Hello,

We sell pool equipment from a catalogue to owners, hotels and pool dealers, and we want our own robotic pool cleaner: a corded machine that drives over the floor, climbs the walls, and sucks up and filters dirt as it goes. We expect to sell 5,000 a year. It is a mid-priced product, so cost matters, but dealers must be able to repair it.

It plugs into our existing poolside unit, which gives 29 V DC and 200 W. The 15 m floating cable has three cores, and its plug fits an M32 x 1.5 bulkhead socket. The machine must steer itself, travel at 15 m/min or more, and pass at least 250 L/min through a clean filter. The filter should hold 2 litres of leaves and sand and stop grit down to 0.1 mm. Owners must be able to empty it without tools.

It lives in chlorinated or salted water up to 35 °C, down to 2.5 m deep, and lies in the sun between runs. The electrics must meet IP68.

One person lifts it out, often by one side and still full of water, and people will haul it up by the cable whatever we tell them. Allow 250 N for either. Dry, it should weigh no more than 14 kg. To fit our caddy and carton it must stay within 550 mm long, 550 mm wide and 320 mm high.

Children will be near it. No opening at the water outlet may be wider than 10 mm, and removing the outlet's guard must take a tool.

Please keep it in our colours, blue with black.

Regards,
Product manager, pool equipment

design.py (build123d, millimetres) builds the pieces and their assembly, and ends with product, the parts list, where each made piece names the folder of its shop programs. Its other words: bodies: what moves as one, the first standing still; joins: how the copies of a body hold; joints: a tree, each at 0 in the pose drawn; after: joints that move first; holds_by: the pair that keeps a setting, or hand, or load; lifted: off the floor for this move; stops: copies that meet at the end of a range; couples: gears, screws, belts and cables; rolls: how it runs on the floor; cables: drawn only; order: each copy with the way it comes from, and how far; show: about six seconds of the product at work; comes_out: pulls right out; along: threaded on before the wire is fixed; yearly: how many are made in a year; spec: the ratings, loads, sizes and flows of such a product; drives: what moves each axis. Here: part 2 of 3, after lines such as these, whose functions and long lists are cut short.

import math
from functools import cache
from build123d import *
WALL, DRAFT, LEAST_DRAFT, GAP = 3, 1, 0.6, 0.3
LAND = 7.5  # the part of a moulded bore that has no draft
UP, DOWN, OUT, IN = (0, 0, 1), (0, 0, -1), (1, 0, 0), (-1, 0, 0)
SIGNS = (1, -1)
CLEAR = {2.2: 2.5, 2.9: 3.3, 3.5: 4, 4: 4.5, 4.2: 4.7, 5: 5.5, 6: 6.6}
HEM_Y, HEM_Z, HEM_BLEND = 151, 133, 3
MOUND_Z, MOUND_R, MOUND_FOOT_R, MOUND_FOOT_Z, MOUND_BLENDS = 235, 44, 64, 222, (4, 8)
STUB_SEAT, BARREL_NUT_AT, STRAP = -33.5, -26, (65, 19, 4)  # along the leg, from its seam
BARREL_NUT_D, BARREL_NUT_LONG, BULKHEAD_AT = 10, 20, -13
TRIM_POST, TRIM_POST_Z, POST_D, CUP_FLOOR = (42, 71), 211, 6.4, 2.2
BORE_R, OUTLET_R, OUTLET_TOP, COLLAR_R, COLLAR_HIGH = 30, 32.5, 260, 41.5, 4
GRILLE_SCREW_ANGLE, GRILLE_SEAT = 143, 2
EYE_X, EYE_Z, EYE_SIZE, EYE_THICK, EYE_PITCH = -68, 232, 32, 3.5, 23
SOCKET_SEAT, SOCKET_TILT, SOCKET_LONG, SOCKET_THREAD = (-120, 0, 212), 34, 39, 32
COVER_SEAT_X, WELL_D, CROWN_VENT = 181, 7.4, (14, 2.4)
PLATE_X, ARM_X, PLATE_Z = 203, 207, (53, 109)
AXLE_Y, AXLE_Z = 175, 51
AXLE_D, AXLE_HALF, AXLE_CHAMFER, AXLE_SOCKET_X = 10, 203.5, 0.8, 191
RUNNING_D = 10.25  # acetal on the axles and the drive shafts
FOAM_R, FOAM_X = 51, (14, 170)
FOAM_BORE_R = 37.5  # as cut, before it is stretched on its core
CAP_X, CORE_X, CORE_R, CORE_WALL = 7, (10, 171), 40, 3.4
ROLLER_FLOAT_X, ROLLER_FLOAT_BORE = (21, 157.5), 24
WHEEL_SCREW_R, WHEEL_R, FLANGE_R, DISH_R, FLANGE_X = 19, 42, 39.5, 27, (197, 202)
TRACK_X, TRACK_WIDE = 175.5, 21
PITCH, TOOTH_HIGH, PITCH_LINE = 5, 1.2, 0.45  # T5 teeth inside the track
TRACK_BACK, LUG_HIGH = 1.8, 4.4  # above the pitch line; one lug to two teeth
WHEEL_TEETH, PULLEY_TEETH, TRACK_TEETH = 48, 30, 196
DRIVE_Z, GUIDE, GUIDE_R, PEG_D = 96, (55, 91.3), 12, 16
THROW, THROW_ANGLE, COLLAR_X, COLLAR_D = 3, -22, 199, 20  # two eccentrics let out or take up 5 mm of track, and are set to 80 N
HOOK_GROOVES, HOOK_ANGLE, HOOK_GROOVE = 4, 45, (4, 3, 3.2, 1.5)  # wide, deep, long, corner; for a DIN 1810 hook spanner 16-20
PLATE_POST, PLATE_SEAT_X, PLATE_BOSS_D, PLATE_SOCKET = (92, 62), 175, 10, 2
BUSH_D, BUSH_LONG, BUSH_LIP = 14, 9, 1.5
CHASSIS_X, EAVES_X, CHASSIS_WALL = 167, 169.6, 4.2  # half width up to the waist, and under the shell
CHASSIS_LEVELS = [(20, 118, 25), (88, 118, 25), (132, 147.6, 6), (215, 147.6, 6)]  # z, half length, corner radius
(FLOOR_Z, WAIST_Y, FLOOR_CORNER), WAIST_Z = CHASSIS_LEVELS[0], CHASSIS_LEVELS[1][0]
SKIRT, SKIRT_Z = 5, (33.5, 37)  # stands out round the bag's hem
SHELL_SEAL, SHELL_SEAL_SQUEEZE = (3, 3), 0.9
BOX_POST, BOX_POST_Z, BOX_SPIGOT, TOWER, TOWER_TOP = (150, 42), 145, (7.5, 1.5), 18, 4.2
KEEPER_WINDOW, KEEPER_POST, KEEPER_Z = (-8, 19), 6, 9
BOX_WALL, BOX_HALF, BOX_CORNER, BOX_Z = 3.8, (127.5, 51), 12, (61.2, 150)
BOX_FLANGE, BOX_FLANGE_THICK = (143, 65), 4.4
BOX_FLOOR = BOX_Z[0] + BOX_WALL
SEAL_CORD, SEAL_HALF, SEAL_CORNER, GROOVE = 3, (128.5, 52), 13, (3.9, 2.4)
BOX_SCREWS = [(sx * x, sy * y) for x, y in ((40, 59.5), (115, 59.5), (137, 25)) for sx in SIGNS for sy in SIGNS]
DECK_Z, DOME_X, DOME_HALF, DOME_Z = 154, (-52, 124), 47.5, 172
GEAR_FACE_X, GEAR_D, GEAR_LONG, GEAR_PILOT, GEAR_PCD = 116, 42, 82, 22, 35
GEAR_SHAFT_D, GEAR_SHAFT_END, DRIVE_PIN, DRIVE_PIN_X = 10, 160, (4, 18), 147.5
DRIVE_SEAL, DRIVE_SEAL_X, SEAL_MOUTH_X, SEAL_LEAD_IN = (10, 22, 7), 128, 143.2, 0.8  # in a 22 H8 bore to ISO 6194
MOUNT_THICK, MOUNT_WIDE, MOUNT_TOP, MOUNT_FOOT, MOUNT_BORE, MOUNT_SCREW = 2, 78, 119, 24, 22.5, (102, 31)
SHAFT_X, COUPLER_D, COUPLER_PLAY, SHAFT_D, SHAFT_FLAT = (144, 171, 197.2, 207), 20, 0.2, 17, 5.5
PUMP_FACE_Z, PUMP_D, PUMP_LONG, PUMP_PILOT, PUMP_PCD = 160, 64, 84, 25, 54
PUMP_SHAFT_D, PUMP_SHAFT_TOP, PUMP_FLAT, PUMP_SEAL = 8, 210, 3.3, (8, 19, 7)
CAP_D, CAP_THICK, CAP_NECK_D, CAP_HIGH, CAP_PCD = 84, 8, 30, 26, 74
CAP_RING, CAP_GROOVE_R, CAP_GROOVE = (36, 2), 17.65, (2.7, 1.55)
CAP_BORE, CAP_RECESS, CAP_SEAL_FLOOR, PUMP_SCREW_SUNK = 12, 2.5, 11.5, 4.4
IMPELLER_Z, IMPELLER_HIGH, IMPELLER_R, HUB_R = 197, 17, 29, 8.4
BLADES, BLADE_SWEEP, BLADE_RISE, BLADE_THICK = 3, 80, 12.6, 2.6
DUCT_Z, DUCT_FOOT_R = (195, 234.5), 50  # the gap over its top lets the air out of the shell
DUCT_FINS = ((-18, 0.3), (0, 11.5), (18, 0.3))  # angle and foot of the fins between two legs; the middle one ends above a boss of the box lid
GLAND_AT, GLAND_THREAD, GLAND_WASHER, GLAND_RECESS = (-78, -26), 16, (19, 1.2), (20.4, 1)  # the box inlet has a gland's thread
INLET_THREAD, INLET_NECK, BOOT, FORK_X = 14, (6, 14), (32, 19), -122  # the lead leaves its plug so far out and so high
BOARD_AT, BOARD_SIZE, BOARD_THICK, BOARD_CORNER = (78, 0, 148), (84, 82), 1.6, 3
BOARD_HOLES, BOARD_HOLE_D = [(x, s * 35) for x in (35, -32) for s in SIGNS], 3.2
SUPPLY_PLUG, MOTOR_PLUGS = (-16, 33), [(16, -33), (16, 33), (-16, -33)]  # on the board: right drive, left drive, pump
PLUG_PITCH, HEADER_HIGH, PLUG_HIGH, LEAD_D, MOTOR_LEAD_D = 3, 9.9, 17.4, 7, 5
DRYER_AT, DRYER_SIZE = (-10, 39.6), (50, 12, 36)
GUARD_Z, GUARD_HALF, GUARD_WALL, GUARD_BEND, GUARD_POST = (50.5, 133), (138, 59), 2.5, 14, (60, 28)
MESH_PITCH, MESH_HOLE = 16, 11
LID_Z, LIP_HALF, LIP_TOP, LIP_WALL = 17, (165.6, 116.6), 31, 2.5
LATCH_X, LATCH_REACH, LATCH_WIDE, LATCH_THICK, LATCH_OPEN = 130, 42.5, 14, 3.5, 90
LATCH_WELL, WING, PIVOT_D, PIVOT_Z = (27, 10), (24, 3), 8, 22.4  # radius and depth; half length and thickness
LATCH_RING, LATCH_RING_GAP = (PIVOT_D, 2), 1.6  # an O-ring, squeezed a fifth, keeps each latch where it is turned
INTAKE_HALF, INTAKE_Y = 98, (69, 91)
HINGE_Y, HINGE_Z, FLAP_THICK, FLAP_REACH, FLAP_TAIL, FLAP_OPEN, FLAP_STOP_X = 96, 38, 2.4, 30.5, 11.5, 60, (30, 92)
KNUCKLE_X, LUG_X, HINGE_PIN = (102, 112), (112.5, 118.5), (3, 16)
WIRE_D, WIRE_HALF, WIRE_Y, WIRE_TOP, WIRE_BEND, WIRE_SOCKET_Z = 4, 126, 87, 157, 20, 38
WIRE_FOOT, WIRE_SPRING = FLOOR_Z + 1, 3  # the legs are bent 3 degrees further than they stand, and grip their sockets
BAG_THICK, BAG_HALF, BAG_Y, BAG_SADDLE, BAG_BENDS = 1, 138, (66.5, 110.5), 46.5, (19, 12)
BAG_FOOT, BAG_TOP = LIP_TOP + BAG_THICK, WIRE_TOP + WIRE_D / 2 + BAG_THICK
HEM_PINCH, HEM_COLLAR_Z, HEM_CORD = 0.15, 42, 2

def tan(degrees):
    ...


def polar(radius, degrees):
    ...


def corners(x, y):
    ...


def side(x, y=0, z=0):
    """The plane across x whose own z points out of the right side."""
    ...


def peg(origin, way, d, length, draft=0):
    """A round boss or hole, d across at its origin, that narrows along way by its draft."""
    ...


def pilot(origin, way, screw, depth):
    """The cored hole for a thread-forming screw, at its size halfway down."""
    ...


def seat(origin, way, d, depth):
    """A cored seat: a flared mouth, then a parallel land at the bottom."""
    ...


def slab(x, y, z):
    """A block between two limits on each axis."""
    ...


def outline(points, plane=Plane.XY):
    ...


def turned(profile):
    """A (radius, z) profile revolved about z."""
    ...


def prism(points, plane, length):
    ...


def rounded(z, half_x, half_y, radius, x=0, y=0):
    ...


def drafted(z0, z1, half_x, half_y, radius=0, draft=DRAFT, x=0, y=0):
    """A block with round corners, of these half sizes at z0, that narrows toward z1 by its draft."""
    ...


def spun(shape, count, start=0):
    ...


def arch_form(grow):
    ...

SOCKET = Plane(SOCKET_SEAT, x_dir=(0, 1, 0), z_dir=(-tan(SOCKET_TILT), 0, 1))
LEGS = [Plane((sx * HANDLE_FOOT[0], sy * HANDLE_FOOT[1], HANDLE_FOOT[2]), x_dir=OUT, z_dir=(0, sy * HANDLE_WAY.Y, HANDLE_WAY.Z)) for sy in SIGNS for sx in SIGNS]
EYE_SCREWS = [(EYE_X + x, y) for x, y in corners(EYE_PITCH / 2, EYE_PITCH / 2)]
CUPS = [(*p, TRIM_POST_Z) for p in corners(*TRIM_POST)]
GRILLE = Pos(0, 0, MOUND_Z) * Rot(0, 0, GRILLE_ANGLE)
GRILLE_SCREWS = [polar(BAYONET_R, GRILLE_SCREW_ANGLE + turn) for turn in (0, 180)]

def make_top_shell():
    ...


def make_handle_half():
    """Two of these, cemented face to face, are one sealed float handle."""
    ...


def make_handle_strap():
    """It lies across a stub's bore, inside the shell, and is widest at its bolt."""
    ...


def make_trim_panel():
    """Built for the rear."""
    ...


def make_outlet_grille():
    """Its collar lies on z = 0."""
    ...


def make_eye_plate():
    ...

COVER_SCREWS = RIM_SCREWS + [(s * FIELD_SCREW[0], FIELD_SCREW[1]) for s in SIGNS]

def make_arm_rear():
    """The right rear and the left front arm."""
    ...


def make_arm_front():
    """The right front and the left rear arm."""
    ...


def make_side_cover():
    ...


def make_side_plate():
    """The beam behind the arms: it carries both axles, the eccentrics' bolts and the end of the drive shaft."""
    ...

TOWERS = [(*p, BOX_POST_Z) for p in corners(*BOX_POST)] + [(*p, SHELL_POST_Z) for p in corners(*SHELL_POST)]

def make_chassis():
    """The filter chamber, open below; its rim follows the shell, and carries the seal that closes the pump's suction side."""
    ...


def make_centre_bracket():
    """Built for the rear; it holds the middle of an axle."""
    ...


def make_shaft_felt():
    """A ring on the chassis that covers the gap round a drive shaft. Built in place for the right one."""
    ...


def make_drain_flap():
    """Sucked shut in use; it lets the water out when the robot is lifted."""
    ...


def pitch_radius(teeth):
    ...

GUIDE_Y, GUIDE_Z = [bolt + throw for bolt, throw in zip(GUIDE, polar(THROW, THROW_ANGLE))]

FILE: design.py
TRACK_WHEELS = [(0, DRIVE_Z, pitch_radius(PULLEY_TEETH)), (-GUIDE_Y, GUIDE_Z, -GUIDE_R - LUG_HIGH), (-AXLE_Y, AXLE_Z, pitch_radius(WHEEL_TEETH)),
                (AXLE_Y, AXLE_Z, pitch_radius(WHEEL_TEETH)), (GUIDE_Y, GUIDE_Z, -GUIDE_R - LUG_HIGH)]


@cache
def track_runs():
    """For each wheel: where along the track it is met, the outward direction there, its arc and the straight after it."""
    leaving, straights = [], []
    for (y0, z0, r0), (y1, z1, r1) in zip(TRACK_WHEELS, TRACK_WHEELS[1:] + TRACK_WHEELS[:1]):
        span = math.hypot(y1 - y0, z1 - z0)
        leaving.append(math.atan2(z1 - z0, y1 - y0) - math.acos((r0 - r1) / span))
        straights.append(math.sqrt(span ** 2 - (r0 - r1) ** 2))
    runs, start = [], None
    for k, (_, _, r) in enumerate(TRACK_WHEELS):
        arc = abs(r) * ((leaving[k] - leaving[k - 1]) * math.copysign(1, r) % (2 * math.pi))
        start = -arc / 2 if start is None else start
        runs.append((start, leaving[k - 1], arc, straights[k]))
        start += arc + straights[k]
    return runs


TRACK_LENGTH = sum(arc + straight for _, _, arc, straight in track_runs())


def on_track(s, height):
    """The point at s along the pitch line and height outside it."""
    s = (s - track_runs()[0][0]) % TRACK_LENGTH + track_runs()[0][0]
    (y, z, r), (start, angle, arc, _) = [pair for pair in zip(TRACK_WHEELS, track_runs()) if pair[1][0] <= s + 1e-9][-1]
    angle, past = angle + min(s - start, arc) / r, max(s - start - arc, 0)
    return y + (r + height) * math.cos(angle) - past * math.sin(angle), z + (r + height) * math.sin(angle) + past * math.cos(angle)


def mesh_angle(k):
    """How far wheel k is turned so that a groove takes a tooth of the track."""
    start, angle, arc, _ = track_runs()[k]
    pitch = TRACK_LENGTH / TRACK_TEETH
    return math.degrees(angle + (round((start + arc / 2) / pitch) * pitch - start) / TRACK_WHEELS[k][2])


def make_track():
    """An endless T5 belt as it lies on its wheels; the cords in its pitch line are not drawn"""
    pitch = TRACK_LENGTH / TRACK_TEETH
    tooth = [(-1.3, -PITCH_LINE), (-0.9, -PITCH_LINE - TOOTH_HIGH), (0.9, -PITCH_LINE - TOOTH_HIGH), (1.3, -PITCH_LINE)]
    lug = [(-3.2, TRACK_BACK), (-1.9, TRACK_BACK + 1), (-1.1, LUG_HIGH), (1.1, LUG_HIGH), (1.9, TRACK_BACK + 1), (3.2, TRACK_BACK)]
    with BuildPart() as track:
        with BuildSketch():
            add(Face(outline([on_track(k * pitch + s, h) for k in range(0, TRACK_TEETH, 2) for s, h in lug]),
                     [outline([on_track(k * pitch + s, h) for k in range(TRACK_TEETH) for s, h in tooth])]))
        extrude(amount=TRACK_WIDE)
    return track.part


def toothed(teeth, z0, z1):
    """A T5 pulley's rim with a groove on +x, drafted toward z1."""
    r = pitch_radius(teeth)

    def section(z):
        less = (z - z0) * tan(LEAST_DRAFT)
        groove = [(-1.65 - 0.7 * less, PITCH_LINE), (-1.05 - 0.7 * less, PITCH_LINE + 1.45), (1.05 + 0.7 * less, PITCH_LINE + 1.45), (1.65 + 0.7 * less, PITCH_LINE)]
        points = [Vector(r - deep - less, s * (r - deep) / r).rotate(Axis.Z, 360 * k / teeth) for k in range(teeth) for s, deep in groove]
        return outline(points, Plane.XY.offset(z))

    return Solid.make_loft([section(z0), section(z1)], True)


WHEEL_SCREWS = [polar(WHEEL_SCREW_R, 120 * k) for k in range(3)]
WHEEL_DRAINS = [polar(WHEEL_SCREW_R + 4, 120 * k + 60) for k in range(3)]
WEB = TRACK_X - 0.5 - CORE_X[1]  # the inner flange of wheel and pulley
WHEEL_HUB_TOP = AXLE_SOCKET_X - 2 * GAP - CORE_X[1]


def make_track_wheel():
    """z = 0 lies against the roller core."""
    rim_top, hub_top = FLANGE_X[0] - CORE_X[1], WHEEL_HUB_TOP
    with BuildPart() as wheel:
        add(turned([(0, 0), (WHEEL_R, 0), (WHEEL_R - 0.1, WEB - 1.6), (WHEEL_R - 1.4, WEB - 0.2), (0, WEB - 0.2)]))
        add(toothed(WHEEL_TEETH, WEB - 0.2, rim_top))
        add(peg((0, 0, WEB - 0.5), UP, 67, rim_top, -LEAST_DRAFT), mode=Mode.SUBTRACT)
        # Hub, pilot for the core and ribs
        add([peg((0, 0, 3), UP, 17, hub_top - 3, DRAFT), peg((0, 0, 0), DOWN, 17, 3, DRAFT)])
        add(spun(drafted(3, 16, 14, 1.1, 0, LEAST_DRAFT, x=20.5), 6, 30))
        add(turned([(0, -3), (RUNNING_D / 2 + 0.6, -3), (RUNNING_D / 2 + 0.25, -2.4), (RUNNING_D / 2, hub_top - LAND), (RUNNING_D / 2, hub_top), (0, hub_top)]), mode=Mode.SUBTRACT)
        with Locations(WHEEL_SCREWS):
            Hole(CLEAR[3.5] / 2)
        add([peg((*p, 0), UP, 9, 5, DRAFT) for p in WHEEL_DRAINS], mode=Mode.SUBTRACT)
    return wheel.part


def flange_wells(grow=0):
    floor = CORE_X[1] + WEB - 0.5 - FLANGE_X[0]
    return [peg((*p, floor + 2.5 - grow), UP, WELL_D + 2 * grow, 30, -LEAST_DRAFT) for p in WHEEL_SCREWS]


def make_wheel_flange():
    """z = 0 lies on the track wheel's rim."""
    high, floor = FLANGE_X[1] - FLANGE_X[0], CORE_X[1] + WEB - 0.5 - FLANGE_X[0]
    with BuildPart() as flange:
        with BuildSketch(Plane.XZ):
            with BuildLine():
                Polyline((9.4, -2.5), (DISH_R + 1, -2.5), (DISH_R + 1.6, high - 2.8), (DISH_R + 4.4, high - 2.8), (DISH_R + 4.6, 0), (FLANGE_R, 0), (FLANGE_R - 0.1, 1.8),
                         (FLANGE_R - 2.2, high - 1.6), (DISH_R + 2, high), (DISH_R, high - 0.8), (DISH_R - 2, 0), (9.5, 0), close=True)
            make_face()
        revolve(axis=Axis.Z)
        # Screw wells that reach down to the wheel's web
        add([peg((*p, floor), UP, WELL_D + 3.6, -floor - 1, -LEAST_DRAFT) for p in WHEEL_SCREWS])
        add(flange_wells(), mode=Mode.SUBTRACT)
        add([peg((*p, floor), UP, CLEAR[3.5], 3) for p in WHEEL_SCREWS], mode=Mode.SUBTRACT)
    return flange.part


def make_roller_core():
    """A drained tube; z = 0 is its open, inner end."""
    long = CORE_X[1] - CORE_X[0]
    with BuildPart() as core:
        add(peg((0, 0, 0), UP, 2 * CORE_R, long, LEAST_DRAFT))
        add(peg((0, 0, 0), UP, 2 * (CORE_R - CORE_WALL), long - WALL, LEAST_DRAFT), mode=Mode.SUBTRACT)
        # Screw bosses, the wheel's pilot and drain holes
        add([peg((*p, long - 1), DOWN, 8, 12, DRAFT) for p in WHEEL_SCREWS])
        add([pilot((*p, long), DOWN, 3.5, 14) for p in WHEEL_SCREWS], mode=Mode.SUBTRACT)
        add([peg((0, 0, long), DOWN, 17.2, 4)] + [peg((*p, long), DOWN, 9, 4) for p in WHEEL_DRAINS], mode=Mode.SUBTRACT)
    return core.part


def make_roller_float():
    """Rigid closed-cell foam, wedged in a roller core; z = 0 is its wide end. Lying so low, it lightens the robot without tipping it off a wall."""
    long = ROLLER_FLOAT_X[1] - ROLLER_FLOAT_X[0]
    wide = 2 * (CORE_R - CORE_WALL - (ROLLER_FLOAT_X[0] - CORE_X[0]) * tan(LEAST_DRAFT)) + 0.5
    with BuildPart() as foam:
        add(peg((0, 0, 0), UP, wide, long, LEAST_DRAFT))
        add(peg((0, 0, 0), UP, ROLLER_FLOAT_BORE, long, DRAFT), mode=Mode.SUBTRACT)
    return foam.part


def make_core_cap():
    """z = 0 faces the centre bracket."""
    rim, spigot = CORE_X[0] - CAP_X, CORE_R - CORE_WALL - 0.05
    with BuildPart() as cap:
        with BuildSketch(Plane.XZ):
            with BuildLine():
                Polyline((BUSH_D / 2 + 0.3, 0), (BUSH_D / 2 + 2.8, 0), (BUSH_D / 2 + 3, 8), (spigot - 3.2, 8), (spigot - 2.6, 0), (CORE_R - 0.8, 0), (CORE_R - 0.05, 0.8), (CORE_R, rim), (spigot, rim),
                         (spigot - 0.08, 10), (spigot - 0.6, 10.8), (BUSH_D / 2 - 0.6, 10.8), (BUSH_D / 2 - 0.5, LAND + 0.3), (BUSH_D / 2 - 0.1, LAND + 0.3), (BUSH_D / 2, LAND - 0.5),
                         (BUSH_D / 2, LAND - 3.3), (BUSH_D / 2 + 0.04, 0.8), close=True)
            make_face()
        revolve(axis=Axis.Z)
        add(spun(drafted(8.5, 1.5, 12.6, 1, 0, DRAFT, x=21.8), 6))
        with PolarLocations(24, 6, 30):
            Hole(4.5)
    return cap.part


def make_foam_sleeve():
    """PVA sponge, drawn over its core."""
    with BuildPart() as sleeve:
        with BuildSketch():
            Circle(FOAM_R)
            Circle(FOAM_BORE_R, mode=Mode.SUBTRACT)
        extrude(amount=FOAM_X[1] - FOAM_X[0])
    return sleeve.part


def make_bush():
    """It floats in its seat, and its lip is trapped; z = 0 is the back of the lip."""
    bore, outside = RUNNING_D / 2, BUSH_D / 2 - 0.1
    with BuildPart() as bush:
        with BuildSketch(Plane.XZ):
            with BuildLine():
                Polyline((bore + 0.4, -BUSH_LIP), (9, -BUSH_LIP), (9, 0), (outside, 0), (outside, BUSH_LONG - BUSH_LIP - 0.5), (outside - 0.4, BUSH_LONG - BUSH_LIP),
                         (bore, BUSH_LONG - BUSH_LIP), (bore, BUSH_LONG - BUSH_LIP - LAND), close=True)
            make_face()
        revolve(axis=Axis.Z)
    return bush.part


def make_axle():
    """It lies in the sockets of both side plates."""
    with BuildPart() as axle:
        Cylinder(AXLE_D / 2, 2 * AXLE_HALF)
        chamfer(edges().filter_by(GeomType.CIRCLE), AXLE_CHAMFER)
    return axle.part


GUIDE_LONG = COLLAR_X - PLATE_SEAT_X - 2 * GAP


def make_guide_wheel():
    """It presses the track down beside the drive pulley; z = 0 is its inner end."""
    flange, bore, land = TRACK_X + TRACK_WIDE - PLATE_SEAT_X, PEG_D / 2 + 0.12, (GUIDE_LONG - WALL) / 2
    with BuildPart() as guide:
        with BuildSketch(Plane.XZ):
            with BuildLine():
                Polyline((bore + 0.1, 0), (GUIDE_R - 0.2, 0), (GUIDE_R + 0.05, flange - 0.2), (GUIDE_R + 4, flange), (GUIDE_R + 4, GUIDE_LONG),
                         (bore + 0.1, GUIDE_LONG), (bore, land + WALL), (bore, land), close=True)
            make_face()
        revolve(axis=Axis.Z)
    return guide.part


def make_eccentric():
    """A guide wheel's journal: it is turned by the grooves in its collar, and clamped by the bolt that passes it off centre; z = 0 is its inner end."""
    wide, deep, long, corner = HOOK_GROOVE
    with BuildPart() as eccentric:
        Cylinder(PEG_D / 2, COLLAR_X - PLATE_SEAT_X, align=(Align.CENTER, Align.CENTER, Align.MIN))
        chamfer(edges().sort_by(Axis.Z)[0], 0.5)
        with BuildSketch(Plane.XY.offset(COLLAR_X - PLATE_SEAT_X)):
            Circle(COLLAR_D / 2)
        extrude(amount=PLATE_X - COLLAR_X)
        # The grooves stop short of the face on which the wheel runs
        with BuildSketch(Plane.XY.offset(PLATE_X - PLATE_SEAT_X)):
            with PolarLocations(COLLAR_D / 2, HOOK_GROOVES, HOOK_ANGLE):
                RectangleRounded(2 * deep, wide, corner)
        extrude(amount=-long, mode=Mode.SUBTRACT)
        with Locations((-THROW, 0)):
            Hole(CLEAR[5] / 2)
    return eccentric.part


def keyed_bore(d, flat, z0, z1):
    """A cored bore with a flat on +x: parallel over the land at z0, and flared from there to z1."""
    def section(z, grow):
        r, x = d / 2 + grow, flat + grow
        y = math.sqrt(r * r - x * x)
        return Wire([Edge.make_three_point_arc((x, y, z), (-r, 0, z), (x, -y, z)), Edge.make_line((x, -y, z), (x, y, z))])

    return Solid.make_loft([section(z0, 0), section(z0 + math.copysign(LAND, z1 - z0), 0), section(z1, 0.2)], True)


def make_drive_pulley():
    """z = 0 lies on the drive shaft's shoulder."""
    top, r = SHAFT_X[2] - SHAFT_X[1], pitch_radius(PULLEY_TEETH)
    with BuildPart() as pulley:
        add(turned([(0, 0), (r + 3, 0), (r + 2.9, WEB - 1.2), (r, WEB - 0.2), (0, WEB - 0.2)]))
        add(toothed(PULLEY_TEETH, WEB - 0.2, top))
        add(peg((0, 0, WEB - 0.5), UP, 2 * r - 9.6, top, -LEAST_DRAFT), mode=Mode.SUBTRACT)
        # A hub of even wall round the keyed bore, and ribs
        add(peg((0, 0, 3), UP, SHAFT_D + 6.6, top - 3, LEAST_DRAFT) & drafted(3, top, 20, 20, 0, LEAST_DRAFT, x=SHAFT_FLAT + 3.5 - 20))
        add(spun(drafted(3, top - 3, 5.5, 1.2, 0, LEAST_DRAFT, x=14.5), 6, 30))
        add(keyed_bore(SHAFT_D + 0.2, SHAFT_FLAT + 0.1, 0, top), mode=Mode.SUBTRACT)
    return pulley.part


def make_drive_shaft():
    """Its slot takes the gearmotor's cross pin, and the play in its bore lets it line up with its bush; z = 0 is its bored end."""
    shoulder, journal, end = [x - SHAFT_X[0] for x in SHAFT_X[1:]]
    deep, bore, slot = GEAR_SHAFT_END - SHAFT_X[0] + 2, (GEAR_SHAFT_D + COUPLER_PLAY) / 2, (DRIVE_PIN[0] + COUPLER_PLAY) / 2
    with BuildPart() as shaft:
        with BuildSketch(Plane.XZ):
            with BuildLine():
                Polyline((0, deep + bore / tan(59)), (bore, deep), (bore, 0.4), (bore + 0.4, 0), (COUPLER_D / 2 - 0.4, 0), (COUPLER_D / 2, 0.4), (COUPLER_D / 2, shoulder),
                         (SHAFT_D / 2, shoulder), (SHAFT_D / 2, journal - 0.5), (SHAFT_D / 2 - 0.5, journal), (AXLE_D / 2, journal), (AXLE_D / 2, end - 0.5), (AXLE_D / 2 - 0.5, end), (0, end), close=True)
            make_face()
        revolve(axis=Axis.Z)
        add(slab((SHAFT_FLAT, 10), (-10, 10), (shoulder, end)), mode=Mode.SUBTRACT)
        add(slab((-COUPLER_D, COUPLER_D), (-slot, slot), (0, DRIVE_PIN_X + DRIVE_PIN[0] / 2 - SHAFT_X[0])), mode=Mode.SUBTRACT)
    return shaft.part


# ---------------------------------------------------------------- motor box and pump

def tub_form(less, top=BOX_Z[1]):
    more = (top - BOX_Z[1]) * tan(0.8)
    return drafted(top, BOX_Z[0] + less, BOX_HALF[0] - less + more, BOX_HALF[1] - less + more, BOX_CORNER - less + more, 0.8)


def seal_band(z0, z1, wide):
    return drafted(z0, z1, SEAL_HALF[0] + wide / 2, SEAL_HALF[1] + wide / 2, SEAL_CORNER + wide / 2, 0) - drafted(z0, z1, SEAL_HALF[0] - wide / 2, SEAL_HALF[1] - wide / 2, SEAL_CORNER - wide / 2, 0)


def make_box_tub():
    top, under = BOX_Z[1], BOX_Z[1] - BOX_FLANGE_THICK
    with BuildPart() as tub:
        add(tub_form(0))
        add(Solid.make_loft([rounded(top, *BOX_FLANGE, 14), rounded(under + 0.5, BOX_FLANGE[0] - 0.1, BOX_FLANGE[1] - 0.1, 13.9), rounded(under, BOX_HALF[0] - 2, BOX_HALF[1] - 2, 10)], True))
        # Ears that lie on the chassis' towers, with their spigots and screw bosses
        add([peg((*p, BOX_POST_Z), DOWN, BOX_SPIGOT[0] + 0.25, BOX_SPIGOT[1] - 0.1, 5) for p in corners(*BOX_POST)])
        add([drafted(top, BOX_POST_Z, 10, 8, 4, 2, x - math.copysign(2.5, x), y) for x, y in corners(*BOX_POST)])
        add([peg((*p, top - 1), UP, 9.5, 12, DRAFT) for p in corners(*BOX_POST)])
        # Bosses for the inserts, the shaft seals, the motor mounts and the guard
        add([peg((*p, under + 1), DOWN, 10, 8, DRAFT) for p in BOX_SCREWS])
        add(spun(peg((BOX_HALF[0] - 3, 0, DRIVE_Z), OUT, DRIVE_SEAL[1] + 7.4, SEAL_MOUTH_X + 3 - BOX_HALF[0], DRAFT), 2))
        add([peg((*p, BOX_Z[0] + 1), DOWN, 8, 8, DRAFT) for p in corners(*MOUNT_SCREW)])
        add([peg((*p, GUARD_Z[0] + GUARD_WALL), UP, 7.8, 9, -DRAFT) for p in corners(*GUARD_POST)])
        add(tub_form(BOX_WALL), mode=Mode.SUBTRACT)
        # The rib that keeps the desiccant
        add(drafted(BOX_FLOOR, BOX_FLOOR + 9, 20, 1.1, 0, LEAST_DRAFT, DRYER_AT[0], DRYER_AT[1] - DRYER_SIZE[1] / 2 - 1.1))
        add(seal_band(top - GROOVE[1], top, GROOVE[0]), mode=Mode.SUBTRACT)
        holes = [seat((*p, top), DOWN, 5, 8.1) + peg((*p, top), DOWN, CLEAR[4], 9.5) for p in BOX_SCREWS]
        holes += [pilot((*p, BOX_POST_Z - BOX_SPIGOT[1]), UP, 4.2, 18.5) for p in corners(*BOX_POST)]
        holes += [pilot((*p, BOX_FLOOR), DOWN, 3.5, 8.6) for p in corners(*MOUNT_SCREW)]
        holes += [pilot((*p, GUARD_Z[0] + GUARD_WALL), UP, 3.5, 8.8) for p in corners(*GUARD_POST)]
        # One reamed bore a side takes the gearmotor's nose and both its seals
        holes += spun(peg((GEAR_FACE_X, 0, DRIVE_Z), OUT, DRIVE_SEAL[1], 30) + peg((SEAL_MOUTH_X, 0, DRIVE_Z), IN, DRIVE_SEAL[1] + 2 * SEAL_LEAD_IN, 2, 45), 2)
        add(holes, mode=Mode.SUBTRACT)
    return tub.part


CAP_SCREWS = [polar(CAP_PCD / 2, 90 * k) for k in range(4)]
PUMP_SCREWS = [polar(PUMP_PCD / 2, 90 * k + 45) for k in range(4)]
DUCT_SCREWS = [polar(DUCT_FOOT_R, 90 * k + 45) for k in range(4)]
BOARD_SCREWS = [(BOARD_AT[0] + x, y) for x, y in BOARD_HOLES]
GEAR_SCREWS = [polar(GEAR_PCD / 2, 90 * k + 45) for k in range(4)]


def dome_form(less):
    return drafted(BOX_Z[1] - (1 if less else 0), DOME_Z - less, (DOME_X[1] - DOME_X[0]) / 2 - less, DOME_HALF - less, 12 - less, DRAFT, x=sum(DOME_X) / 2)


def make_box_lid():
    wall = DECK_Z - BOX_Z[1]
    with BuildPart() as lid:
        add(drafted(BOX_Z[1], DECK_Z, *BOX_FLANGE, 14, 2))
        add(dome_form(0))
        add([peg((*p, DOME_Z - 1), UP, 9.6, 11.5, DRAFT) for p in CAP_SCREWS])
        add([drafted(DECK_Z, DECK_Z + 7, 37, 1.3, 0, DRAFT, -87, y) for y in (-44, 10, 44)])
        # A fork that holds the supply lead away from the impeller
        lead = DECK_Z + BOOT[1]
        slot = peg((FORK_X - 2, GLAND_AT[1], lead), OUT, LEAD_D, 4) + drafted(lead, lead + 8, 2, LEAD_D / 2, 0, -DRAFT, FORK_X, GLAND_AT[1])
        add(drafted(DECK_Z, lead + 7, 1.5, 8, 0, LEAST_DRAFT, FORK_X, GLAND_AT[1]) - slot)
        add(dome_form(wall), mode=Mode.SUBTRACT)
        add([peg((*p, DOME_Z - wall), DOWN, 7.6, 9, DRAFT) for p in DUCT_SCREWS])
        add([peg((*p, BOARD_AT[2]), UP, 6, DOME_Z - wall - BOARD_AT[2], -LEAST_DRAFT) for p in BOARD_SCREWS])
        holes = [peg((*p, BOX_Z[1]), UP, CLEAR[4], 5) for p in BOX_SCREWS]
        holes += [pilot((*p, DOME_Z - wall), UP, 4.2, 12) for p in CAP_SCREWS]
        holes += [pilot((*p, DOME_Z), DOWN, 3.5, 11) for p in DUCT_SCREWS]
        holes += [pilot((*p, BOARD_AT[2]), UP, 2.9, 16) for p in BOARD_SCREWS]
        holes += [peg((0, 0, DOME_Z + 1), DOWN, CAP_NECK_D + 0.2, 6, -DRAFT), peg((*GLAND_AT, DECK_Z), DOWN, GLAND_THREAD + 0.2, 5, -DRAFT), peg((*GLAND_AT, DECK_Z), DOWN, *GLAND_RECESS)]
        add(holes, mode=Mode.SUBTRACT)
    return lid.part


def make_motor_mount():
    """It takes the torque of a gearmotor, whose nose is centred by the tub. Built in place for the right one."""
    t, face = MOUNT_THICK, GEAR_FACE_X
    with BuildPart() as mount:
        with BuildSketch(Plane.XZ):
            with BuildLine():
                Polyline((face, MOUNT_TOP), (face, BOX_FLOOR + t), (face + t - MOUNT_FOOT, BOX_FLOOR + t), (face + t - MOUNT_FOOT, BOX_FLOOR), (face + t, BOX_FLOOR), (face + t, MOUNT_TOP), close=True)
            make_face()
            fillet(vertices().sort_by_distance((face, BOX_FLOOR + t))[0], t)
            fillet(vertices().sort_by_distance((face + t, BOX_FLOOR))[0], 2 * t)
        extrude(amount=MOUNT_WIDE / 2, both=True)
        fillet(edges().filter_by(Axis.X).group_by(Axis.Z)[-1] + edges().filter_by(Axis.Z).group_by(Axis.X)[0], 3)
        holes = [peg((face, 0, DRIVE_Z), OUT, MOUNT_BORE, t)] + [peg((face, y, DRIVE_Z + z), OUT, CLEAR[4], t) for y, z in GEAR_SCREWS]
        add(holes + [peg((MOUNT_SCREW[0], s * MOUNT_SCREW[1], BOX_FLOOR), UP, CLEAR[3.5], t) for s in SIGNS], mode=Mode.SUBTRACT)
    return mount.part


def make_pump_cap():
    """Carries the pump motor and its two lip seals, and leads its heat to the water; z = 0 lies on the motor."""
    bore, neck, recess = PUMP_SEAL[1] / 2, CAP_NECK_D / 2, PUMP_PILOT / 2 + 0.02
    with BuildPart() as cap:
        with BuildSketch(Plane.XZ):
            with BuildLine():
                Polyline((recess, 0), (CAP_D / 2, 0), (CAP_D / 2, CAP_THICK), (neck, CAP_THICK), (neck, CAP_HIGH - 0.5), (neck - 0.5, CAP_HIGH), (bore + 0.3, CAP_HIGH), (bore, CAP_HIGH - 0.5),
                         (bore, CAP_SEAL_FLOOR), (CAP_BORE / 2, CAP_SEAL_FLOOR), (CAP_BORE / 2, CAP_RECESS), (recess, CAP_RECESS), close=True)
            make_face()
            with Locations((CAP_GROOVE_R, CAP_THICK)):
                Rectangle(*CAP_GROOVE, align=(Align.MIN, Align.MAX), mode=Mode.SUBTRACT)
        revolve(axis=Axis.Z)
        with Locations([(*p, CAP_THICK) for p in PUMP_SCREWS]):
            CounterBoreHole(CLEAR[4] / 2, 4, PUMP_SCREW_SUNK)
        with Locations(CAP_SCREWS):
            Hole(CLEAR[4.2] / 2)
    return cap.part


def blade(below, above, inner, outer, margin=0):
    """A left-hand helical vane between two radii, from below to above its middle surface."""
    wires = []
    for k in range(7):
        angle = -margin + (BLADE_SWEEP + 2 * margin) * k / 6
        z = 2.2 + BLADE_RISE * angle / BLADE_SWEEP
        wires.append(outline([(inner, z - below), (outer, z - below), (outer, z + above), (inner, z + above)], Plane.XZ).rotate(Axis.Z, -angle))
    return Solid.make_loft(wires)

def make_impeller():
    """Axial, three vanes: turning counter-clockwise about z, it lifts the water and tightens its screw; z = 0 is the underside of its hub."""
    with BuildPart() as impeller:
        add(turned([(0, 0), (HUB_R, 0), (HUB_R - 0.2, IMPELLER_HIGH - 0.5), (HUB_R - 0.7, IMPELLER_HIGH), (0, IMPELLER_HIGH)]))
        # Under each vane the hub tapers the other way
        add(spun(blade(IMPELLER_HIGH, 0, HUB_R - 1.5, HUB_R + 2) & peg((0, 0, 0), UP, 2 * HUB_R + 0.1, IMPELLER_HIGH, -LEAST_DRAFT), BLADES))
        add(spun(blade(BLADE_THICK / 2, BLADE_THICK / 2, HUB_R - 2, IMPELLER_R), BLADES))
        add(keyed_bore(PUMP_SHAFT_D + 0.15, PUMP_FLAT + 0.08, PUMP_SHAFT_TOP - IMPELLER_Z, 0), mode=Mode.SUBTRACT)
        Hole(CLEAR[4] / 2)
    return impeller.part


def under_duct():
    """The room between the duct's legs."""
    half = BORE_R + WALL + 0.6
    return drafted(DUCT_Z[0] - DOME_Z, -1, half, half, 0, -1.5).rotate(Axis.Z, 45)


def make_pump_duct():
    """The impeller's shroud, on four legs; z = 0 lies on the box lid."""
    low, top = [z - DOME_Z for z in DUCT_Z]
    outer = BORE_R + WALL
    with BuildPart() as duct:
        leg = [(outer - 1, 0), (DUCT_FOOT_R + 3, 0), (DUCT_FOOT_R + 2.9, 3), (outer - 1, low + 20)]
        ribs = [prism(leg, Plane.XZ.offset(-10), 20) & drafted(0, low + 21, 70, 1.3, 0, LEAST_DRAFT, y=s * 5.2) for s in SIGNS]
        foot = drafted(0, 3, 6, 6.8, 1.5, DRAFT, x=DUCT_FOOT_R - 0.5)
        add([copy for piece in (*ribs, foot) for copy in spun(piece, 4, 45)])
        add(under_duct(), mode=Mode.SUBTRACT)
        # Fins between the legs keep fingers off the impeller
        fin = [(outer + 1.2, 0), (outer + 9, 0), (outer + 8.7, low), (outer - 1, low + 12), (outer - 1, low), (outer + 0.6, low)]
        fins = [(prism(fin, Plane.XZ.offset(-10), 20) & drafted(foot, low + 13, 70, 1.3, 0, LEAST_DRAFT), angle) for angle, foot in DUCT_FINS]
        add([copy for piece, angle in fins for copy in spun(piece, 4, angle)])
        add(turned([(BORE_R + 1.8, low), (outer + 0.3, low), (outer - 0.15, top), (BORE_R - 0.2, top), (BORE_R + 0.2, low + 3)]))
        add([peg((*p, 0), UP, CLEAR[3.5], 3) for p in DUCT_SCREWS], mode=Mode.SUBTRACT)
    return duct.part


def guard_form(less):
    half, low = GUARD_HALF[1] - less, GUARD_Z[0] + less
    top = GUARD_Z[1] + (1 if less else 0)
    wire = outline([(-half + (top - low) * tan(DRAFT), low), (half - (top - low) * tan(DRAFT), low), (half, top), (-half, top)], side(-GUARD_HALF[0] - 30 * bool(less)))
    wire = wire.fillet_2d(GUARD_BEND - less, [v for v in wire.vertices() if v.Z < low + 1])
    return Solid.extrude(Face(wire), (2 * GUARD_HALF[0] + 60 * bool(less), 0, 0))


def make_motor_guard():
    """The perforated trough that keeps the bag off the motor box."""
    with BuildPart() as guard:
        add(guard_form(0))
        add(guard_form(GUARD_WALL), mode=Mode.SUBTRACT)
        with BuildSketch(Plane.XZ):
            with Locations((0, 98)):
                with GridLocations(MESH_PITCH, MESH_PITCH, 16, 4):
                    Rectangle(MESH_HOLE, MESH_HOLE)
        extrude(amount=GUARD_HALF[1] + 1, both=True, mode=Mode.SUBTRACT)
        with BuildSketch(Plane.XY.offset(GUARD_Z[0])):
            with GridLocations(MESH_PITCH, MESH_PITCH, 16, 3):
                Rectangle(MESH_HOLE, MESH_HOLE)
            with Locations(corners(*GUARD_POST)):
                Circle(CLEAR[3.5] / 2)
        extrude(amount=GUARD_WALL, mode=Mode.SUBTRACT)
    return guard.part


def make_control_board():
    with BuildPart() as board:
        with BuildSketch():
            RectangleRounded(*BOARD_SIZE, BOARD_CORNER)
            with Locations(BOARD_HOLES):
                Circle(BOARD_HOLE_D / 2, mode=Mode.SUBTRACT)
        extrude(amount=BOARD_THICK)
    return board.part


# ---------------------------------------------------------------- bottom lid and filter bag

LIP_CORNER = FLOOR_CORNER - (CHASSIS_X - LIP_HALF[0])
WELL_TOP = LID_Z + LATCH_WELL[1]


def flap_stop(x):
    """A gusset whose slope meets the open flap's tail squarely."""
    way, under = Vector(polar(1, -FLAP_OPEN)), Vector(HINGE_Y, HINGE_Z) + Vector(polar(FLAP_THICK / 2, -FLAP_OPEN - 90))
    top, foot = under + way * 4, under + way * (FLOOR_Z - under.Y) / way.Y
    back = INTAKE_Y[1] + 1.5
    return prism([(back, FLOOR_Z), (foot.X, foot.Y), (top.X, top.Y), (back, top.Y)], side(x - 2), 4) & drafted(FLOOR_Z, HINGE_Z, 1.2, 20, 0, DRAFT, x, HINGE_Y)


def latch_seat():
    """What stands in a latch's well: its pivot, and a stop for each end of its quarter turn."""
    stop = drafted(WELL_TOP + 1, LID_Z + 1, 4.5, 1.2, 0, LEAST_DRAFT, LATCH_WELL[0] - 3.5, -1.2 - WING[1] / 2 + (LATCH_WELL[1] + 1) * tan(LEAST_DRAFT))
    return [Pos(LATCH_X, 0) * piece for piece in (peg((0, 0, PIVOT_Z), UP, PIVOT_D, WELL_TOP - PIVOT_Z, -LEAST_DRAFT), stop, stop.mirror(Plane.XZ).rotate(Axis.Z, LATCH_OPEN))]


def make_bottom_lid():
    sill, radius = HINGE_Z - FLAP_THICK / 2, LATCH_WELL[0]
    middle, half = sum(INTAKE_Y) / 2, (INTAKE_Y[1] - INTAKE_Y[0]) / 2
    with BuildPart() as lid:
        add(drafted(FLOOR_Z, LID_Z, CHASSIS_X + SKIRT, WAIST_Y + SKIRT, FLOOR_CORNER + SKIRT, 3))
        # The lip that takes the bag's hem, and stiffening ribs
        add(drafted(FLOOR_Z, LIP_TOP, *LIP_HALF, LIP_CORNER) - drafted(FLOOR_Z, LIP_TOP, LIP_HALF[0] - LIP_WALL, LIP_HALF[1] - LIP_WALL, LIP_CORNER - LIP_WALL, -DRAFT))
        add([drafted(FLOOR_Z, FLOOR_Z + 8, LIP_HALF[0] - 1.5, 1, 0, DRAFT, y=y) for y in (-40, 0, 40)])
        add([drafted(FLOOR_Z, FLOOR_Z + 7.5, 1, INTAKE_Y[0] - 1, 0, DRAFT, x=x) for x in (-80, 0, 80)])
        # For each intake: its collar, the flap's lugs and stops, and the wire's sockets
        half_lid = [drafted(FLOOR_Z, sill, INTAKE_HALF + 2.8, half + 2.8, 6, DRAFT, y=middle)]
        for s in SIGNS:
            half_lid += [drafted(FLOOR_Z, HINGE_Z + 4, (LUG_X[1] - LUG_X[0]) / 2 - 0.8, 4.5, 0, LEAST_DRAFT, s * (sum(LUG_X) / 2 - 0.8), HINGE_Y),
                         *[flap_stop(s * x) for x in FLAP_STOP_X], peg((s * WIRE_HALF, WIRE_Y, FLOOR_Z), UP, WIRE_D + 5.4, WIRE_SOCKET_Z - FLOOR_Z, DRAFT)]
        # For each latch: a well with room for finger and thumb, and a boss for its screw
        half_lid += [peg((LATCH_X, 0, FLOOR_Z), UP, 2 * (radius + LIP_WALL), WELL_TOP + LIP_WALL - FLOOR_Z, DRAFT), peg((LATCH_X, 0, WELL_TOP), UP, PIVOT_D + 0.6, 11.5, DRAFT)]
        add([copy for piece in half_lid for copy in spun(piece, 2)])
        add(spun(peg((LATCH_X, 0, LID_Z), UP, 2 * radius, LATCH_WELL[1], DRAFT), 2), mode=Mode.SUBTRACT)
        add([copy for piece in latch_seat() for copy in spun(piece, 2)])
        # The intakes, and the notches by which the keepers locate the lid
        holes = [drafted(LID_Z, sill, INTAKE_HALF + 0.3, half + 0.3, 3.5, DRAFT, y=middle), pilot((LATCH_X, 0, PIVOT_Z), UP, 4.2, 13.5),
                 slab((CHASSIS_X + SKIRT - WALL - 0.2, 200), (KEEPER_WINDOW[0] - KEEPER_POST - GAP, KEEPER_WINDOW[1] + KEEPER_POST + GAP), (LID_Z, FLOOR_Z))]
        for s in SIGNS:
            holes += [seat((s * (WIRE_HALF + 0.25), WIRE_Y, WIRE_SOCKET_Z), DOWN, WIRE_D + 0.3, WIRE_SOCKET_Z - WIRE_FOOT), peg((s * (LUG_X[0] - 1), HINGE_Y, HINGE_Z), (s, 0, 0), HINGE_PIN[0] - 0.05, 8)]
        add([copy for hole in holes for copy in spun(hole, 2)], mode=Mode.SUBTRACT)
    return lid.part


HUB_FLOOR, HUB_BORE = PIVOT_Z + LATCH_RING_GAP - LID_Z, 16.6


def make_lid_latch():
    """A turn button, worked from below; its tongue lies along +x, and z = 0 is the lid's underside."""
    half, high = LATCH_WIDE / 2, LATCH_WELL[1]
    with BuildPart() as latch:
        with BuildSketch():
            with Locations((LATCH_REACH - WING[0], 0)):
                SlotOverall(2 * LATCH_REACH, LATCH_WIDE)
            Circle(LATCH_REACH, mode=Mode.INTERSECT)
            Circle(HUB_BORE / 2 + 2.5)
        extrude(amount=-LATCH_THICK, taper=DRAFT)
        # A ramp under the tongue's leading edge draws the lid onto the hem
        add(prism([(-half - 1, 1.4 - LATCH_THICK), (-1, -LATCH_THICK), (-half - 1, -LATCH_THICK)], side(LATCH_REACH - 8), 10), mode=Mode.SUBTRACT)
        # Hub and wings
        add([peg((0, 0, 0), UP, HUB_BORE + 5, high, LEAST_DRAFT), drafted(0, high - 0.5, WING[0] - 0.5, WING[1] / 2, 0, LEAST_DRAFT)])
        add([peg((0, 0, HUB_FLOOR), DOWN, HUB_BORE, high + 1, -LEAST_DRAFT), peg((0, 0, 0), UP, PIVOT_D + GAP, high)], mode=Mode.SUBTRACT)
    return latch.part


def make_intake_flap():
    """Its hinge is the x axis; it reaches toward -y."""
    with BuildPart() as flap:
        with BuildSketch():
            with Locations((0, (FLAP_TAIL - FLAP_REACH) / 2)):
                RectangleRounded(2 * KNUCKLE_X[1], FLAP_REACH + FLAP_TAIL, 2)
        extrude(amount=FLAP_THICK / 2, both=True)
        for s in SIGNS:
            add(peg((s * KNUCKLE_X[0], 0, 0), (s, 0, 0), 7.4, KNUCKLE_X[1] - KNUCKLE_X[0]))
            add(peg((s * KNUCKLE_X[1], 0, 0), (-s, 0, 0), HINGE_PIN[0] + 0.25, LAND), mode=Mode.SUBTRACT)
    return flap.part


def make_bag_wire():
    """A hoop that holds one lobe of the bag up; z = 0 is at its feet."""
    high = WIRE_TOP - WIRE_FOOT
    with BuildPart() as wire:
        with BuildLine(Plane.XZ) as path:
            FilletPolyline((-WIRE_HALF, 0), (-WIRE_HALF, high), (WIRE_HALF, high), (WIRE_HALF, 0), radius=WIRE_BEND)
        with BuildSketch():
            with Locations((-WIRE_HALF, 0)):
                Circle(WIRE_D / 2)
        sweep(path=path.line)
    return wire.part


def bag_outline(less):
    """The bag's section as (y, z, radius), moved inward by less: two lobes, and a saddle under the motor box."""
    inner, outer, lobe = BAG_Y[0] + less, BAG_Y[1] - less, BAG_BENDS[0] - less
    half = [(outer, BAG_FOOT, 0), (outer, BAG_TOP - less, lobe), (inner, BAG_TOP - less, lobe), (inner, BAG_SADDLE - less, BAG_BENDS[1] + less)]
    return half + [(-y, z, r) for y, z, r in half[::-1]]


def bag_section(less):
    with BuildSketch() as section:
        Polygon(*[(y, z) for y, z, _ in bag_outline(less)], align=None)
        for y, z, r in bag_outline(less)[1:-1]:
            fillet(vertices().sort_by_distance((y, z))[0], r)
    return section.sketch


def make_filter_bag():
    """One band of 50 micron polyester felt, laid over both wires. Seam allowances and loose folds are left out"""
    with BuildPart() as bag:
        with BuildSketch(Plane.YZ):
            add(bag_section(0))
            add(bag_section(BAG_THICK), mode=Mode.SUBTRACT)
        extrude(amount=BAG_HALF, both=True)
    return bag.part


def make_bag_end():
    """A flat panel of the same felt, sewn to each edge of the band."""
    with BuildPart() as end:
        extrude(bag_section(0), amount=BAG_THICK)
    return end.part


def hem_last(grow, top=HEM_COLLAR_Z):
    """What the hem lies on, moved outward by grow: the lid's lip, and the bag's mouth."""
    less = BAG_THICK - grow
    with BuildPart() as last:
        add(drafted(FLOOR_Z, LIP_TOP + grow, LIP_HALF[0] + grow, LIP_HALF[1] + grow, LIP_CORNER + grow))
        add(drafted(LIP_TOP - 1, top, BAG_HALF - less, BAG_Y[1] - BAG_THICK - less, 3 - less, 0))
        fillet(edges(Select.NEW), 0.6 + less)
    return last.part


def make_bag_hem():
    """Stretch cloth, sewn into the bag's mouth and drawn over the lid's lip by its elastic. Its gathers are drawn smooth"""
    with BuildPart() as hem:
        add(hem_last(BAG_THICK))
        add(hem_last(0), mode=Mode.SUBTRACT)
    return hem.part


# ---------------------------------------------------------------- bought parts

def make_tapping_screw(d, length):
    with BuildPart() as screw:
        add(turned([(0, -length), (0.1 * d, -length), (d / 2, 0.8 * d - length), (d / 2, 0), (0.95 * d, 0), (0.95 * d, 0.48 * d), (0.62 * d, 0.83 * d), (0, 0.83 * d)]))
        add(spun(slab((-0.45 * d, 0.45 * d), (-0.1 * d, 0.1 * d), (0.4 * d, d)), 4)[:2], mode=Mode.SUBTRACT)
    return screw.part


def make_machine_screw(d, length, head, high, top):
    with BuildPart() as screw:
        add(turned([(0, -length), (0.39 * d, -length), (d / 2, 0.12 * d - length), (d / 2, 0), (head / 2, 0), (head / 2, high - (head - top) / 2 * 0.8), (top / 2, high), (0, high)]))
        with BuildSketch(Plane.XY.offset(high)):
            RegularPolygon(0.36 * d, 6)
        extrude(amount=-high / 2, mode=Mode.SUBTRACT)
    return screw.part


def make_ring(bore, outside, z0, z1):
    with BuildPart() as ring:
        add(turned([(bore / 2, z0), (outside / 2, z0), (outside / 2, z1), (bore / 2, z1)]))
    return ring.part


def make_pin(d, z0, z1):
    with BuildPart() as pin:
        add(peg((0, 0, z0), UP, d, z1 - z0))
        chamfer(edges().filter_by(GeomType.CIRCLE), 0.1 * d)
    return pin.part


def make_drive_pin():
    """A slotted spring pin, as it sits in its hole."""
    d, long = DRIVE_PIN
    with BuildPart() as pin:
        add(make_pin(d, 0, long))
        add([peg((0, 0, 0), UP, 0.6 * d, long), slab((0, d), (-0.15, 0.15), (0, long))], mode=Mode.SUBTRACT)
    return pin.part


def make_nut(thread, flats, high):
    with BuildPart() as nut:
        with BuildSketch():
            RegularPolygon(flats / 2, 6, major_radius=False)
        extrude(amount=high)
        add(turned([(thread / 2, 0), (flats * 0.6, 0), (flats * 0.6, high - flats * 0.05), (flats / 2, high), (thread / 2, high)]), mode=Mode.INTERSECT)
    return nut.part


def make_lip_seal(bore, outside, wide):
    a, b = bore / 2, outside / 2
    with BuildPart() as seal:
        add(turned([(a + 0.5, 0), (b, 0), (b, wide), (b - 1.5, wide), (b - 1.5, 2), (a + 2, 2), (a + 2, wide - 1), (a + 0.6, wide - 1), (a, wide - 2), (a, wide - 3), (a + 0.5, 2)]))
    return seal.part


def make_o_ring(bore, cord):
    with BuildPart() as ring:
        Torus(bore / 2 + cord / 2, cord / 2)
    return ring.part


def make_box_seal():
    with BuildPart() as seal:
        with BuildSketch(Plane.XZ):
            with Locations((SEAL_HALF[0], 0)):
                Circle(SEAL_CORD / 2)
        sweep(path=rounded(0, *SEAL_HALF, SEAL_CORNER))
    return seal.part


def make_shell_seal():
    """A sponge strip as it lies on the chassis' rim."""
    (wide, thick), (top, half, corner) = SHELL_SEAL, CHASSIS_LEVELS[-1]
    with BuildPart() as seal:
        with BuildSketch(Plane.XY.offset(HEM_Z)):
            RectangleRounded(2 * EAVES_X - 0.2, 2 * half - 0.2, corner - 0.1)
            offset(amount=-wide, mode=Mode.SUBTRACT)
        extrude(amount=top - HEM_Z)
        add(arch_form(SHELL_SEAL_SQUEEZE - WALL), mode=Mode.INTERSECT)
        add(arch_form(SHELL_SEAL_SQUEEZE - WALL - thick), mode=Mode.SUBTRACT)
    return seal.part


def make_hem_elastic():
    out = BAG_THICK + HEM_CORD / 2 - 0.2
    with BuildPart() as cord:
        with BuildSketch(Plane.XZ):
            with Locations((LIP_HALF[0] + out, 0)):
                Circle(HEM_CORD / 2)
        sweep(path=rounded(0, LIP_HALF[0] + out, LIP_HALF[1] + out, LIP_CORNER + out))
    return cord.part


def make_barrel_nut():
    """Its thread lies along z."""
    with BuildPart() as nut:
        Cylinder(BARREL_NUT_D / 2, BARREL_NUT_LONG, rotation=(90, 0, 0))
        Hole(3)
    return nut.part


def make_cable_socket():
    """z = 0 is the floor of the shell's recess."""
    r = SOCKET_THREAD / 2
    with BuildPart() as socket:
        add(turned([(0, -14), (7, -14), (9, -WALL - 3), (20, -WALL - 3), (20, -WALL), (r, -WALL), (r, 22), (14.6, 23), (14.5, SOCKET_LONG - 1.5), (13, SOCKET_LONG), (10.8, SOCKET_LONG), (10, SOCKET_LONG - 0.8), (10, 8), (0, 8)]))
        with Locations((0, 0, 13)):
            with PolarLocations(4.5, 3):
                Cylinder(1.2, 10)
    return socket.part


def make_box_inlet():
    """z = 0 lies on the box lid."""
    r, neck = GLAND_THREAD / 2, INLET_THREAD / 2
    with BuildPart() as inlet:
        add(turned([(0, -8), (r, -8), (r, 0), (neck, 0), (neck, INLET_NECK[1]), (neck - 2, INLET_NECK[1]), (neck - 2, INLET_NECK[0]), (0, INLET_NECK[0])]))
        with BuildSketch():
            RegularPolygon(9.5, 6, major_radius=False)
        extrude(amount=3.5)
    return inlet.part


def make_lead_plug():
    """Angled toward -x; z = 0 is the foot of the box inlet."""
    (low, high), (reach, level), neck = INLET_NECK, BOOT, INLET_THREAD / 2
    with BuildPart() as plug:
        add(turned([(0, low + 1), (neck - 2.1, low + 1), (neck - 2.1, high), (neck, high), (neck, low), (9.5, low), (9.5, high + 1), (7.5, high + 1.5), (7.5, level + 5), (5.5, level + 7), (0, level + 7)]))
        add(peg((0, 0, level), IN, LEAD_D + 2.6, reach, 1))
    return plug.part


def make_gearmotor_case():
    """z = 0 is its face."""
    r, nose, pilot_r, bore = GEAR_D / 2, DRIVE_SEAL_X - GEAR_FACE_X, GEAR_PILOT / 2 - 0.02, GEAR_SHAFT_D / 2 + 0.05
    with BuildPart() as case:
        add(turned([(bore, nose), (pilot_r - 0.5, nose), (pilot_r, nose - 0.5), (pilot_r, 0), (r, 0), (r, -41), (r - 1, -41), (r - 1, -44), (r, -44), (r, 2 - GEAR_LONG), (r - 2, -GEAR_LONG), (0, -GEAR_LONG), (0, -20.2), (bore, -20.2)]))
        add([peg((*p, 0), DOWN, 4, 9) for p in GEAR_SCREWS], mode=Mode.SUBTRACT)
        add(peg((0, 0, -12), DOWN, 16.2, 8.2), mode=Mode.SUBTRACT)
    return case.part


def make_gearmotor_output():
    end = GEAR_SHAFT_END - GEAR_FACE_X
    with BuildPart() as output:
        add(turned([(0, -20.1), (8, -20.1), (8, -12.1), (GEAR_SHAFT_D / 2, -12.1), (GEAR_SHAFT_D / 2, end - 0.5), (GEAR_SHAFT_D / 2 - 0.5, end), (0, end)]))
        add(peg((-GEAR_SHAFT_D, 0, DRIVE_PIN_X - GEAR_FACE_X), OUT, DRIVE_PIN[0], 2 * GEAR_SHAFT_D), mode=Mode.SUBTRACT)
    return output.part


def make_pump_stator():
    """z = 0 is its face."""
    r, bore = PUMP_D / 2, PUMP_SHAFT_D / 2 + 0.05
    with BuildPart() as case:
        add(turned([(bore, 2), (PUMP_PILOT / 2, 2), (PUMP_PILOT / 2, 0), (r, 0), (r, -12), (r - 1, -12), (r - 1, -66), (r, -66), (r, 3 - PUMP_LONG), (r - 3, -PUMP_LONG), (0, -PUMP_LONG),
                    (0, -76.1), (bore, -76.1), (bore, -64.1), (15.5, -64.1), (15.5, -13.9), (bore, -13.9)]))
        add([peg((*p, 0), DOWN, 4, 10) for p in PUMP_SCREWS], mode=Mode.SUBTRACT)
    return case.part


def make_pump_rotor():
    r, top = PUMP_SHAFT_D / 2, PUMP_SHAFT_TOP - PUMP_FACE_Z
    with BuildPart() as rotor:
        add(turned([(0, -76), (r, -76), (r, -64), (15, -64), (15, -14), (r, -14), (r, top - 0.4), (r - 0.4, top), (2, top), (2, top - 11), (0, top - 11)]))
        add(slab((PUMP_FLAT, 10), (-10, 10), (IMPELLER_Z - PUMP_FACE_Z - 0.5, top)), mode=Mode.SUBTRACT)
    return rotor.part


def make_header(poles):
    """Its catch is on +y."""
    half = (PLUG_PITCH * poles / 2 + 3.65) / 2
    with BuildPart() as header:
        Box(2 * half, 7.4, HEADER_HIGH, align=(Align.CENTER, Align.CENTER, Align.MIN))
        add(prism([(3.6, 6), (4.5, 6), (4.5, 6.8), (3.6, 9)], side(-0.7), 1.4))
        add(slab((1.8 - half, half - 1.8), (-2.9, 2.9), (2.9, HEADER_HIGH)), mode=Mode.SUBTRACT)
    return header.part


def make_plug(poles):
    half = (PLUG_PITCH * poles / 2 + 0.85) / 2
    with BuildPart() as plug:
        add([slab((-half, half), (-3.5, 3.5), (HEADER_HIGH, PLUG_HIGH)), slab((0.5 - half, half - 0.5), (-2.8, 2.8), (3, HEADER_HIGH))])
        add(prism([(3, 15.4), (4.7, 15.4), (4.7, 5.95), (3.9, 5.95), (3.9, 5.5), (4.9, 4.2), (5.6, 4.2), (5.6, 16.6), (3, 16.6)], side(-2), 4))
    return plug.part


def make_desiccant():
    with BuildPart() as pack:
        Box(*DRYER_SIZE, align=(Align.CENTER, Align.CENTER, Align.MIN))
        fillet(edges().filter_by(Axis.Y), 3)
    return pack.part


# ---------------------------------------------------------------- places

def at(origin, way):
    """A screw's place: its head bears at origin and faces along way."""
    return Plane(origin, z_dir=way).location


SIDES = [Location(), Rot(0, 0, 180)]  # right, left; or rear, front
HANDLES = [Plane((0, leg.origin.Y, leg.origin.Z), x_dir=(s, 0, 0), z_dir=Vector(s, 0, 0).cross(leg.z_dir)).location for leg in LEGS[::2] for s in SIGNS]
# Right rear, right front, left front, left rear: z along the axle, outward, with a groove at a tooth of the track
ROLLERS = [turn * side(0, s * AXLE_Y, AXLE_Z).location * Rot(0, 0, mesh_angle(k)) for turn in SIDES for s, k in ((1, 3), (-1, 2))]
DRIVES = [turn * side(0, 0, DRIVE_Z).location for turn in SIDES]
FLAT_UP = Rot(0, 0, mesh_angle(0))
# In the rollers' order: z along a guide wheel's axis, outward, and x away from its bolt
GUIDES = [turn * side(0, s * GUIDE_Y, GUIDE_Z).location * Rot(0, 0, 90 + s * (THROW_ANGLE - 90)) for turn in SIDES for s in SIGNS]
LATCHES = [turn * Pos(LATCH_X, 0) for turn in SIDES]
BOARD = Pos(BOARD_AT) * Rot(180, 0, 0)
PLUGS = [BOARD * Pos(x, y, BOARD_THICK) * Rot(0, 0, 180 * (y < 0)) for x, y in (SUPPLY_PLUG, *MOTOR_PLUGS)]

if __name__ == "__main__":
    tapping = cache(make_tapping_screw)
    handle_half, trim_panel, arm_rear, arm_front, side_cover, side_plate = make_handle_half(), make_trim_panel(), make_arm_rear(), make_arm_front(), make_side_cover(), make_side_plate()
    eccentric, centre_bracket, drain_flap, track, track_wheel, wheel_flange = make_eccentric(), make_centre_bracket(), make_drain_flap(), make_track(), make_track_wheel(), make_wheel_flange()
    roller_core, core_cap, foam_sleeve, bush, axle, guide_wheel = make_roller_core(), make_core_cap(), make_foam_sleeve(), make_bush(), make_axle(), make_guide_wheel()
    drive_pulley, drive_shaft, motor_mount, intake_flap, bag_wire = make_drive_pulley(), make_drive_shaft(), make_motor_mount(), make_intake_flap(), make_bag_wire()
    gearmotor_case, gearmotor_output, barrel_nut = make_gearmotor_case(), make_gearmotor_output(), make_barrel_nut()
    drive_seal, pump_seal, roller_float, shaft_felt = make_lip_seal(*DRIVE_SEAL), make_lip_seal(*PUMP_SEAL), make_roller_float(), make_shaft_felt()
    insert, handle_strap, hinge_pin, drive_pin = make_ring(4, 5, -8, 0), make_handle_strap(), make_pin(HINGE_PIN[0], 0, HINGE_PIN[1]), make_drive_pin()
    guide_insert, guide_washer, guide_bolt = make_ring(5, 6, -8, 0), make_ring(5.3, 10, 0, 1), make_machine_screw(5, 40, 8.5, 5, 7.7)
    lid_latch, latch_ring, latch_washer, bag_end = make_lid_latch(), make_o_ring(*LATCH_RING), make_ring(5.3, 15, 0, 1.2), make_bag_end()
    pan_m4x12, pan_m4x8 = make_machine_screw(4, 12, 8, 3.1, 4.9), make_machine_screw(4, 8, 8, 3.1, 4.9)
    motor_header, motor_plug = make_header(8), make_plug(8)
    cap_m4x10, cap_m6x16 = make_machine_screw(4, 10, 7, 4, 6.3), make_machine_screw(6, 16, 10, 6, 9)

    assembly = Compound(children=[
        Location() * make_chassis(),  # Chassis-1
        Location() * make_shell_seal(),  # Shell seal-1
        *[turn * shaft_felt for turn in SIDES],  # Shaft felt
        Location() * make_top_shell(),  # Top shell-1
        *[place * handle_half for place in HANDLES],  # Handle half
        *[leg.location * Pos(0, 0, BARREL_NUT_AT) * barrel_nut for leg in LEGS],  # Barrel nut
        *[leg.location * Pos(0, 0, STUB_SEAT - STRAP[2]) * handle_strap for leg in LEGS],  # Handle strap
        *[leg.location * at((0, 0, STUB_SEAT - STRAP[2]), DOWN) * cap_m6x16 for leg in LEGS],  # Handle bolt
        *[turn * trim_panel for turn in SIDES],  # Trim panel
        GRILLE * make_outlet_grille(),  # Outlet grille-1
        *[Pos(*p, MOUND_Z + GRILLE_SEAT) * tapping(2.2, 9.5) for p in GRILLE_SCREWS],  # Grille screw
        *[at((x, y, z - CUP_FLOOR), DOWN) * tapping(2.9, 9.5) for x, y, z in CUPS],  # Trim screw
        Pos(EYE_X, 0, EYE_Z) * make_eye_plate(),  # Eye plate-1
        *[at((*p, EYE_Z + 1.6), UP) * tapping(2.2, 9.5) for p in EYE_SCREWS],  # Eye screw
        SOCKET.location * make_cable_socket(),  # Cable socket-1
        SOCKET.location * make_nut(SOCKET_THREAD, 41, 8),  # Socket nut-1
        *[at((x, y, z - TOWER_TOP), DOWN) * tapping(4.2, 16) for x, y, z in TOWERS],  # Tower screw
        *[turn * side_cover for turn in SIDES],  # Side cover
        *[turn * at((COVER_SEAT_X + 2.5, *p), OUT) * tapping(3.5, 13) for turn in SIDES for p in COVER_SCREWS],  # Cover screw
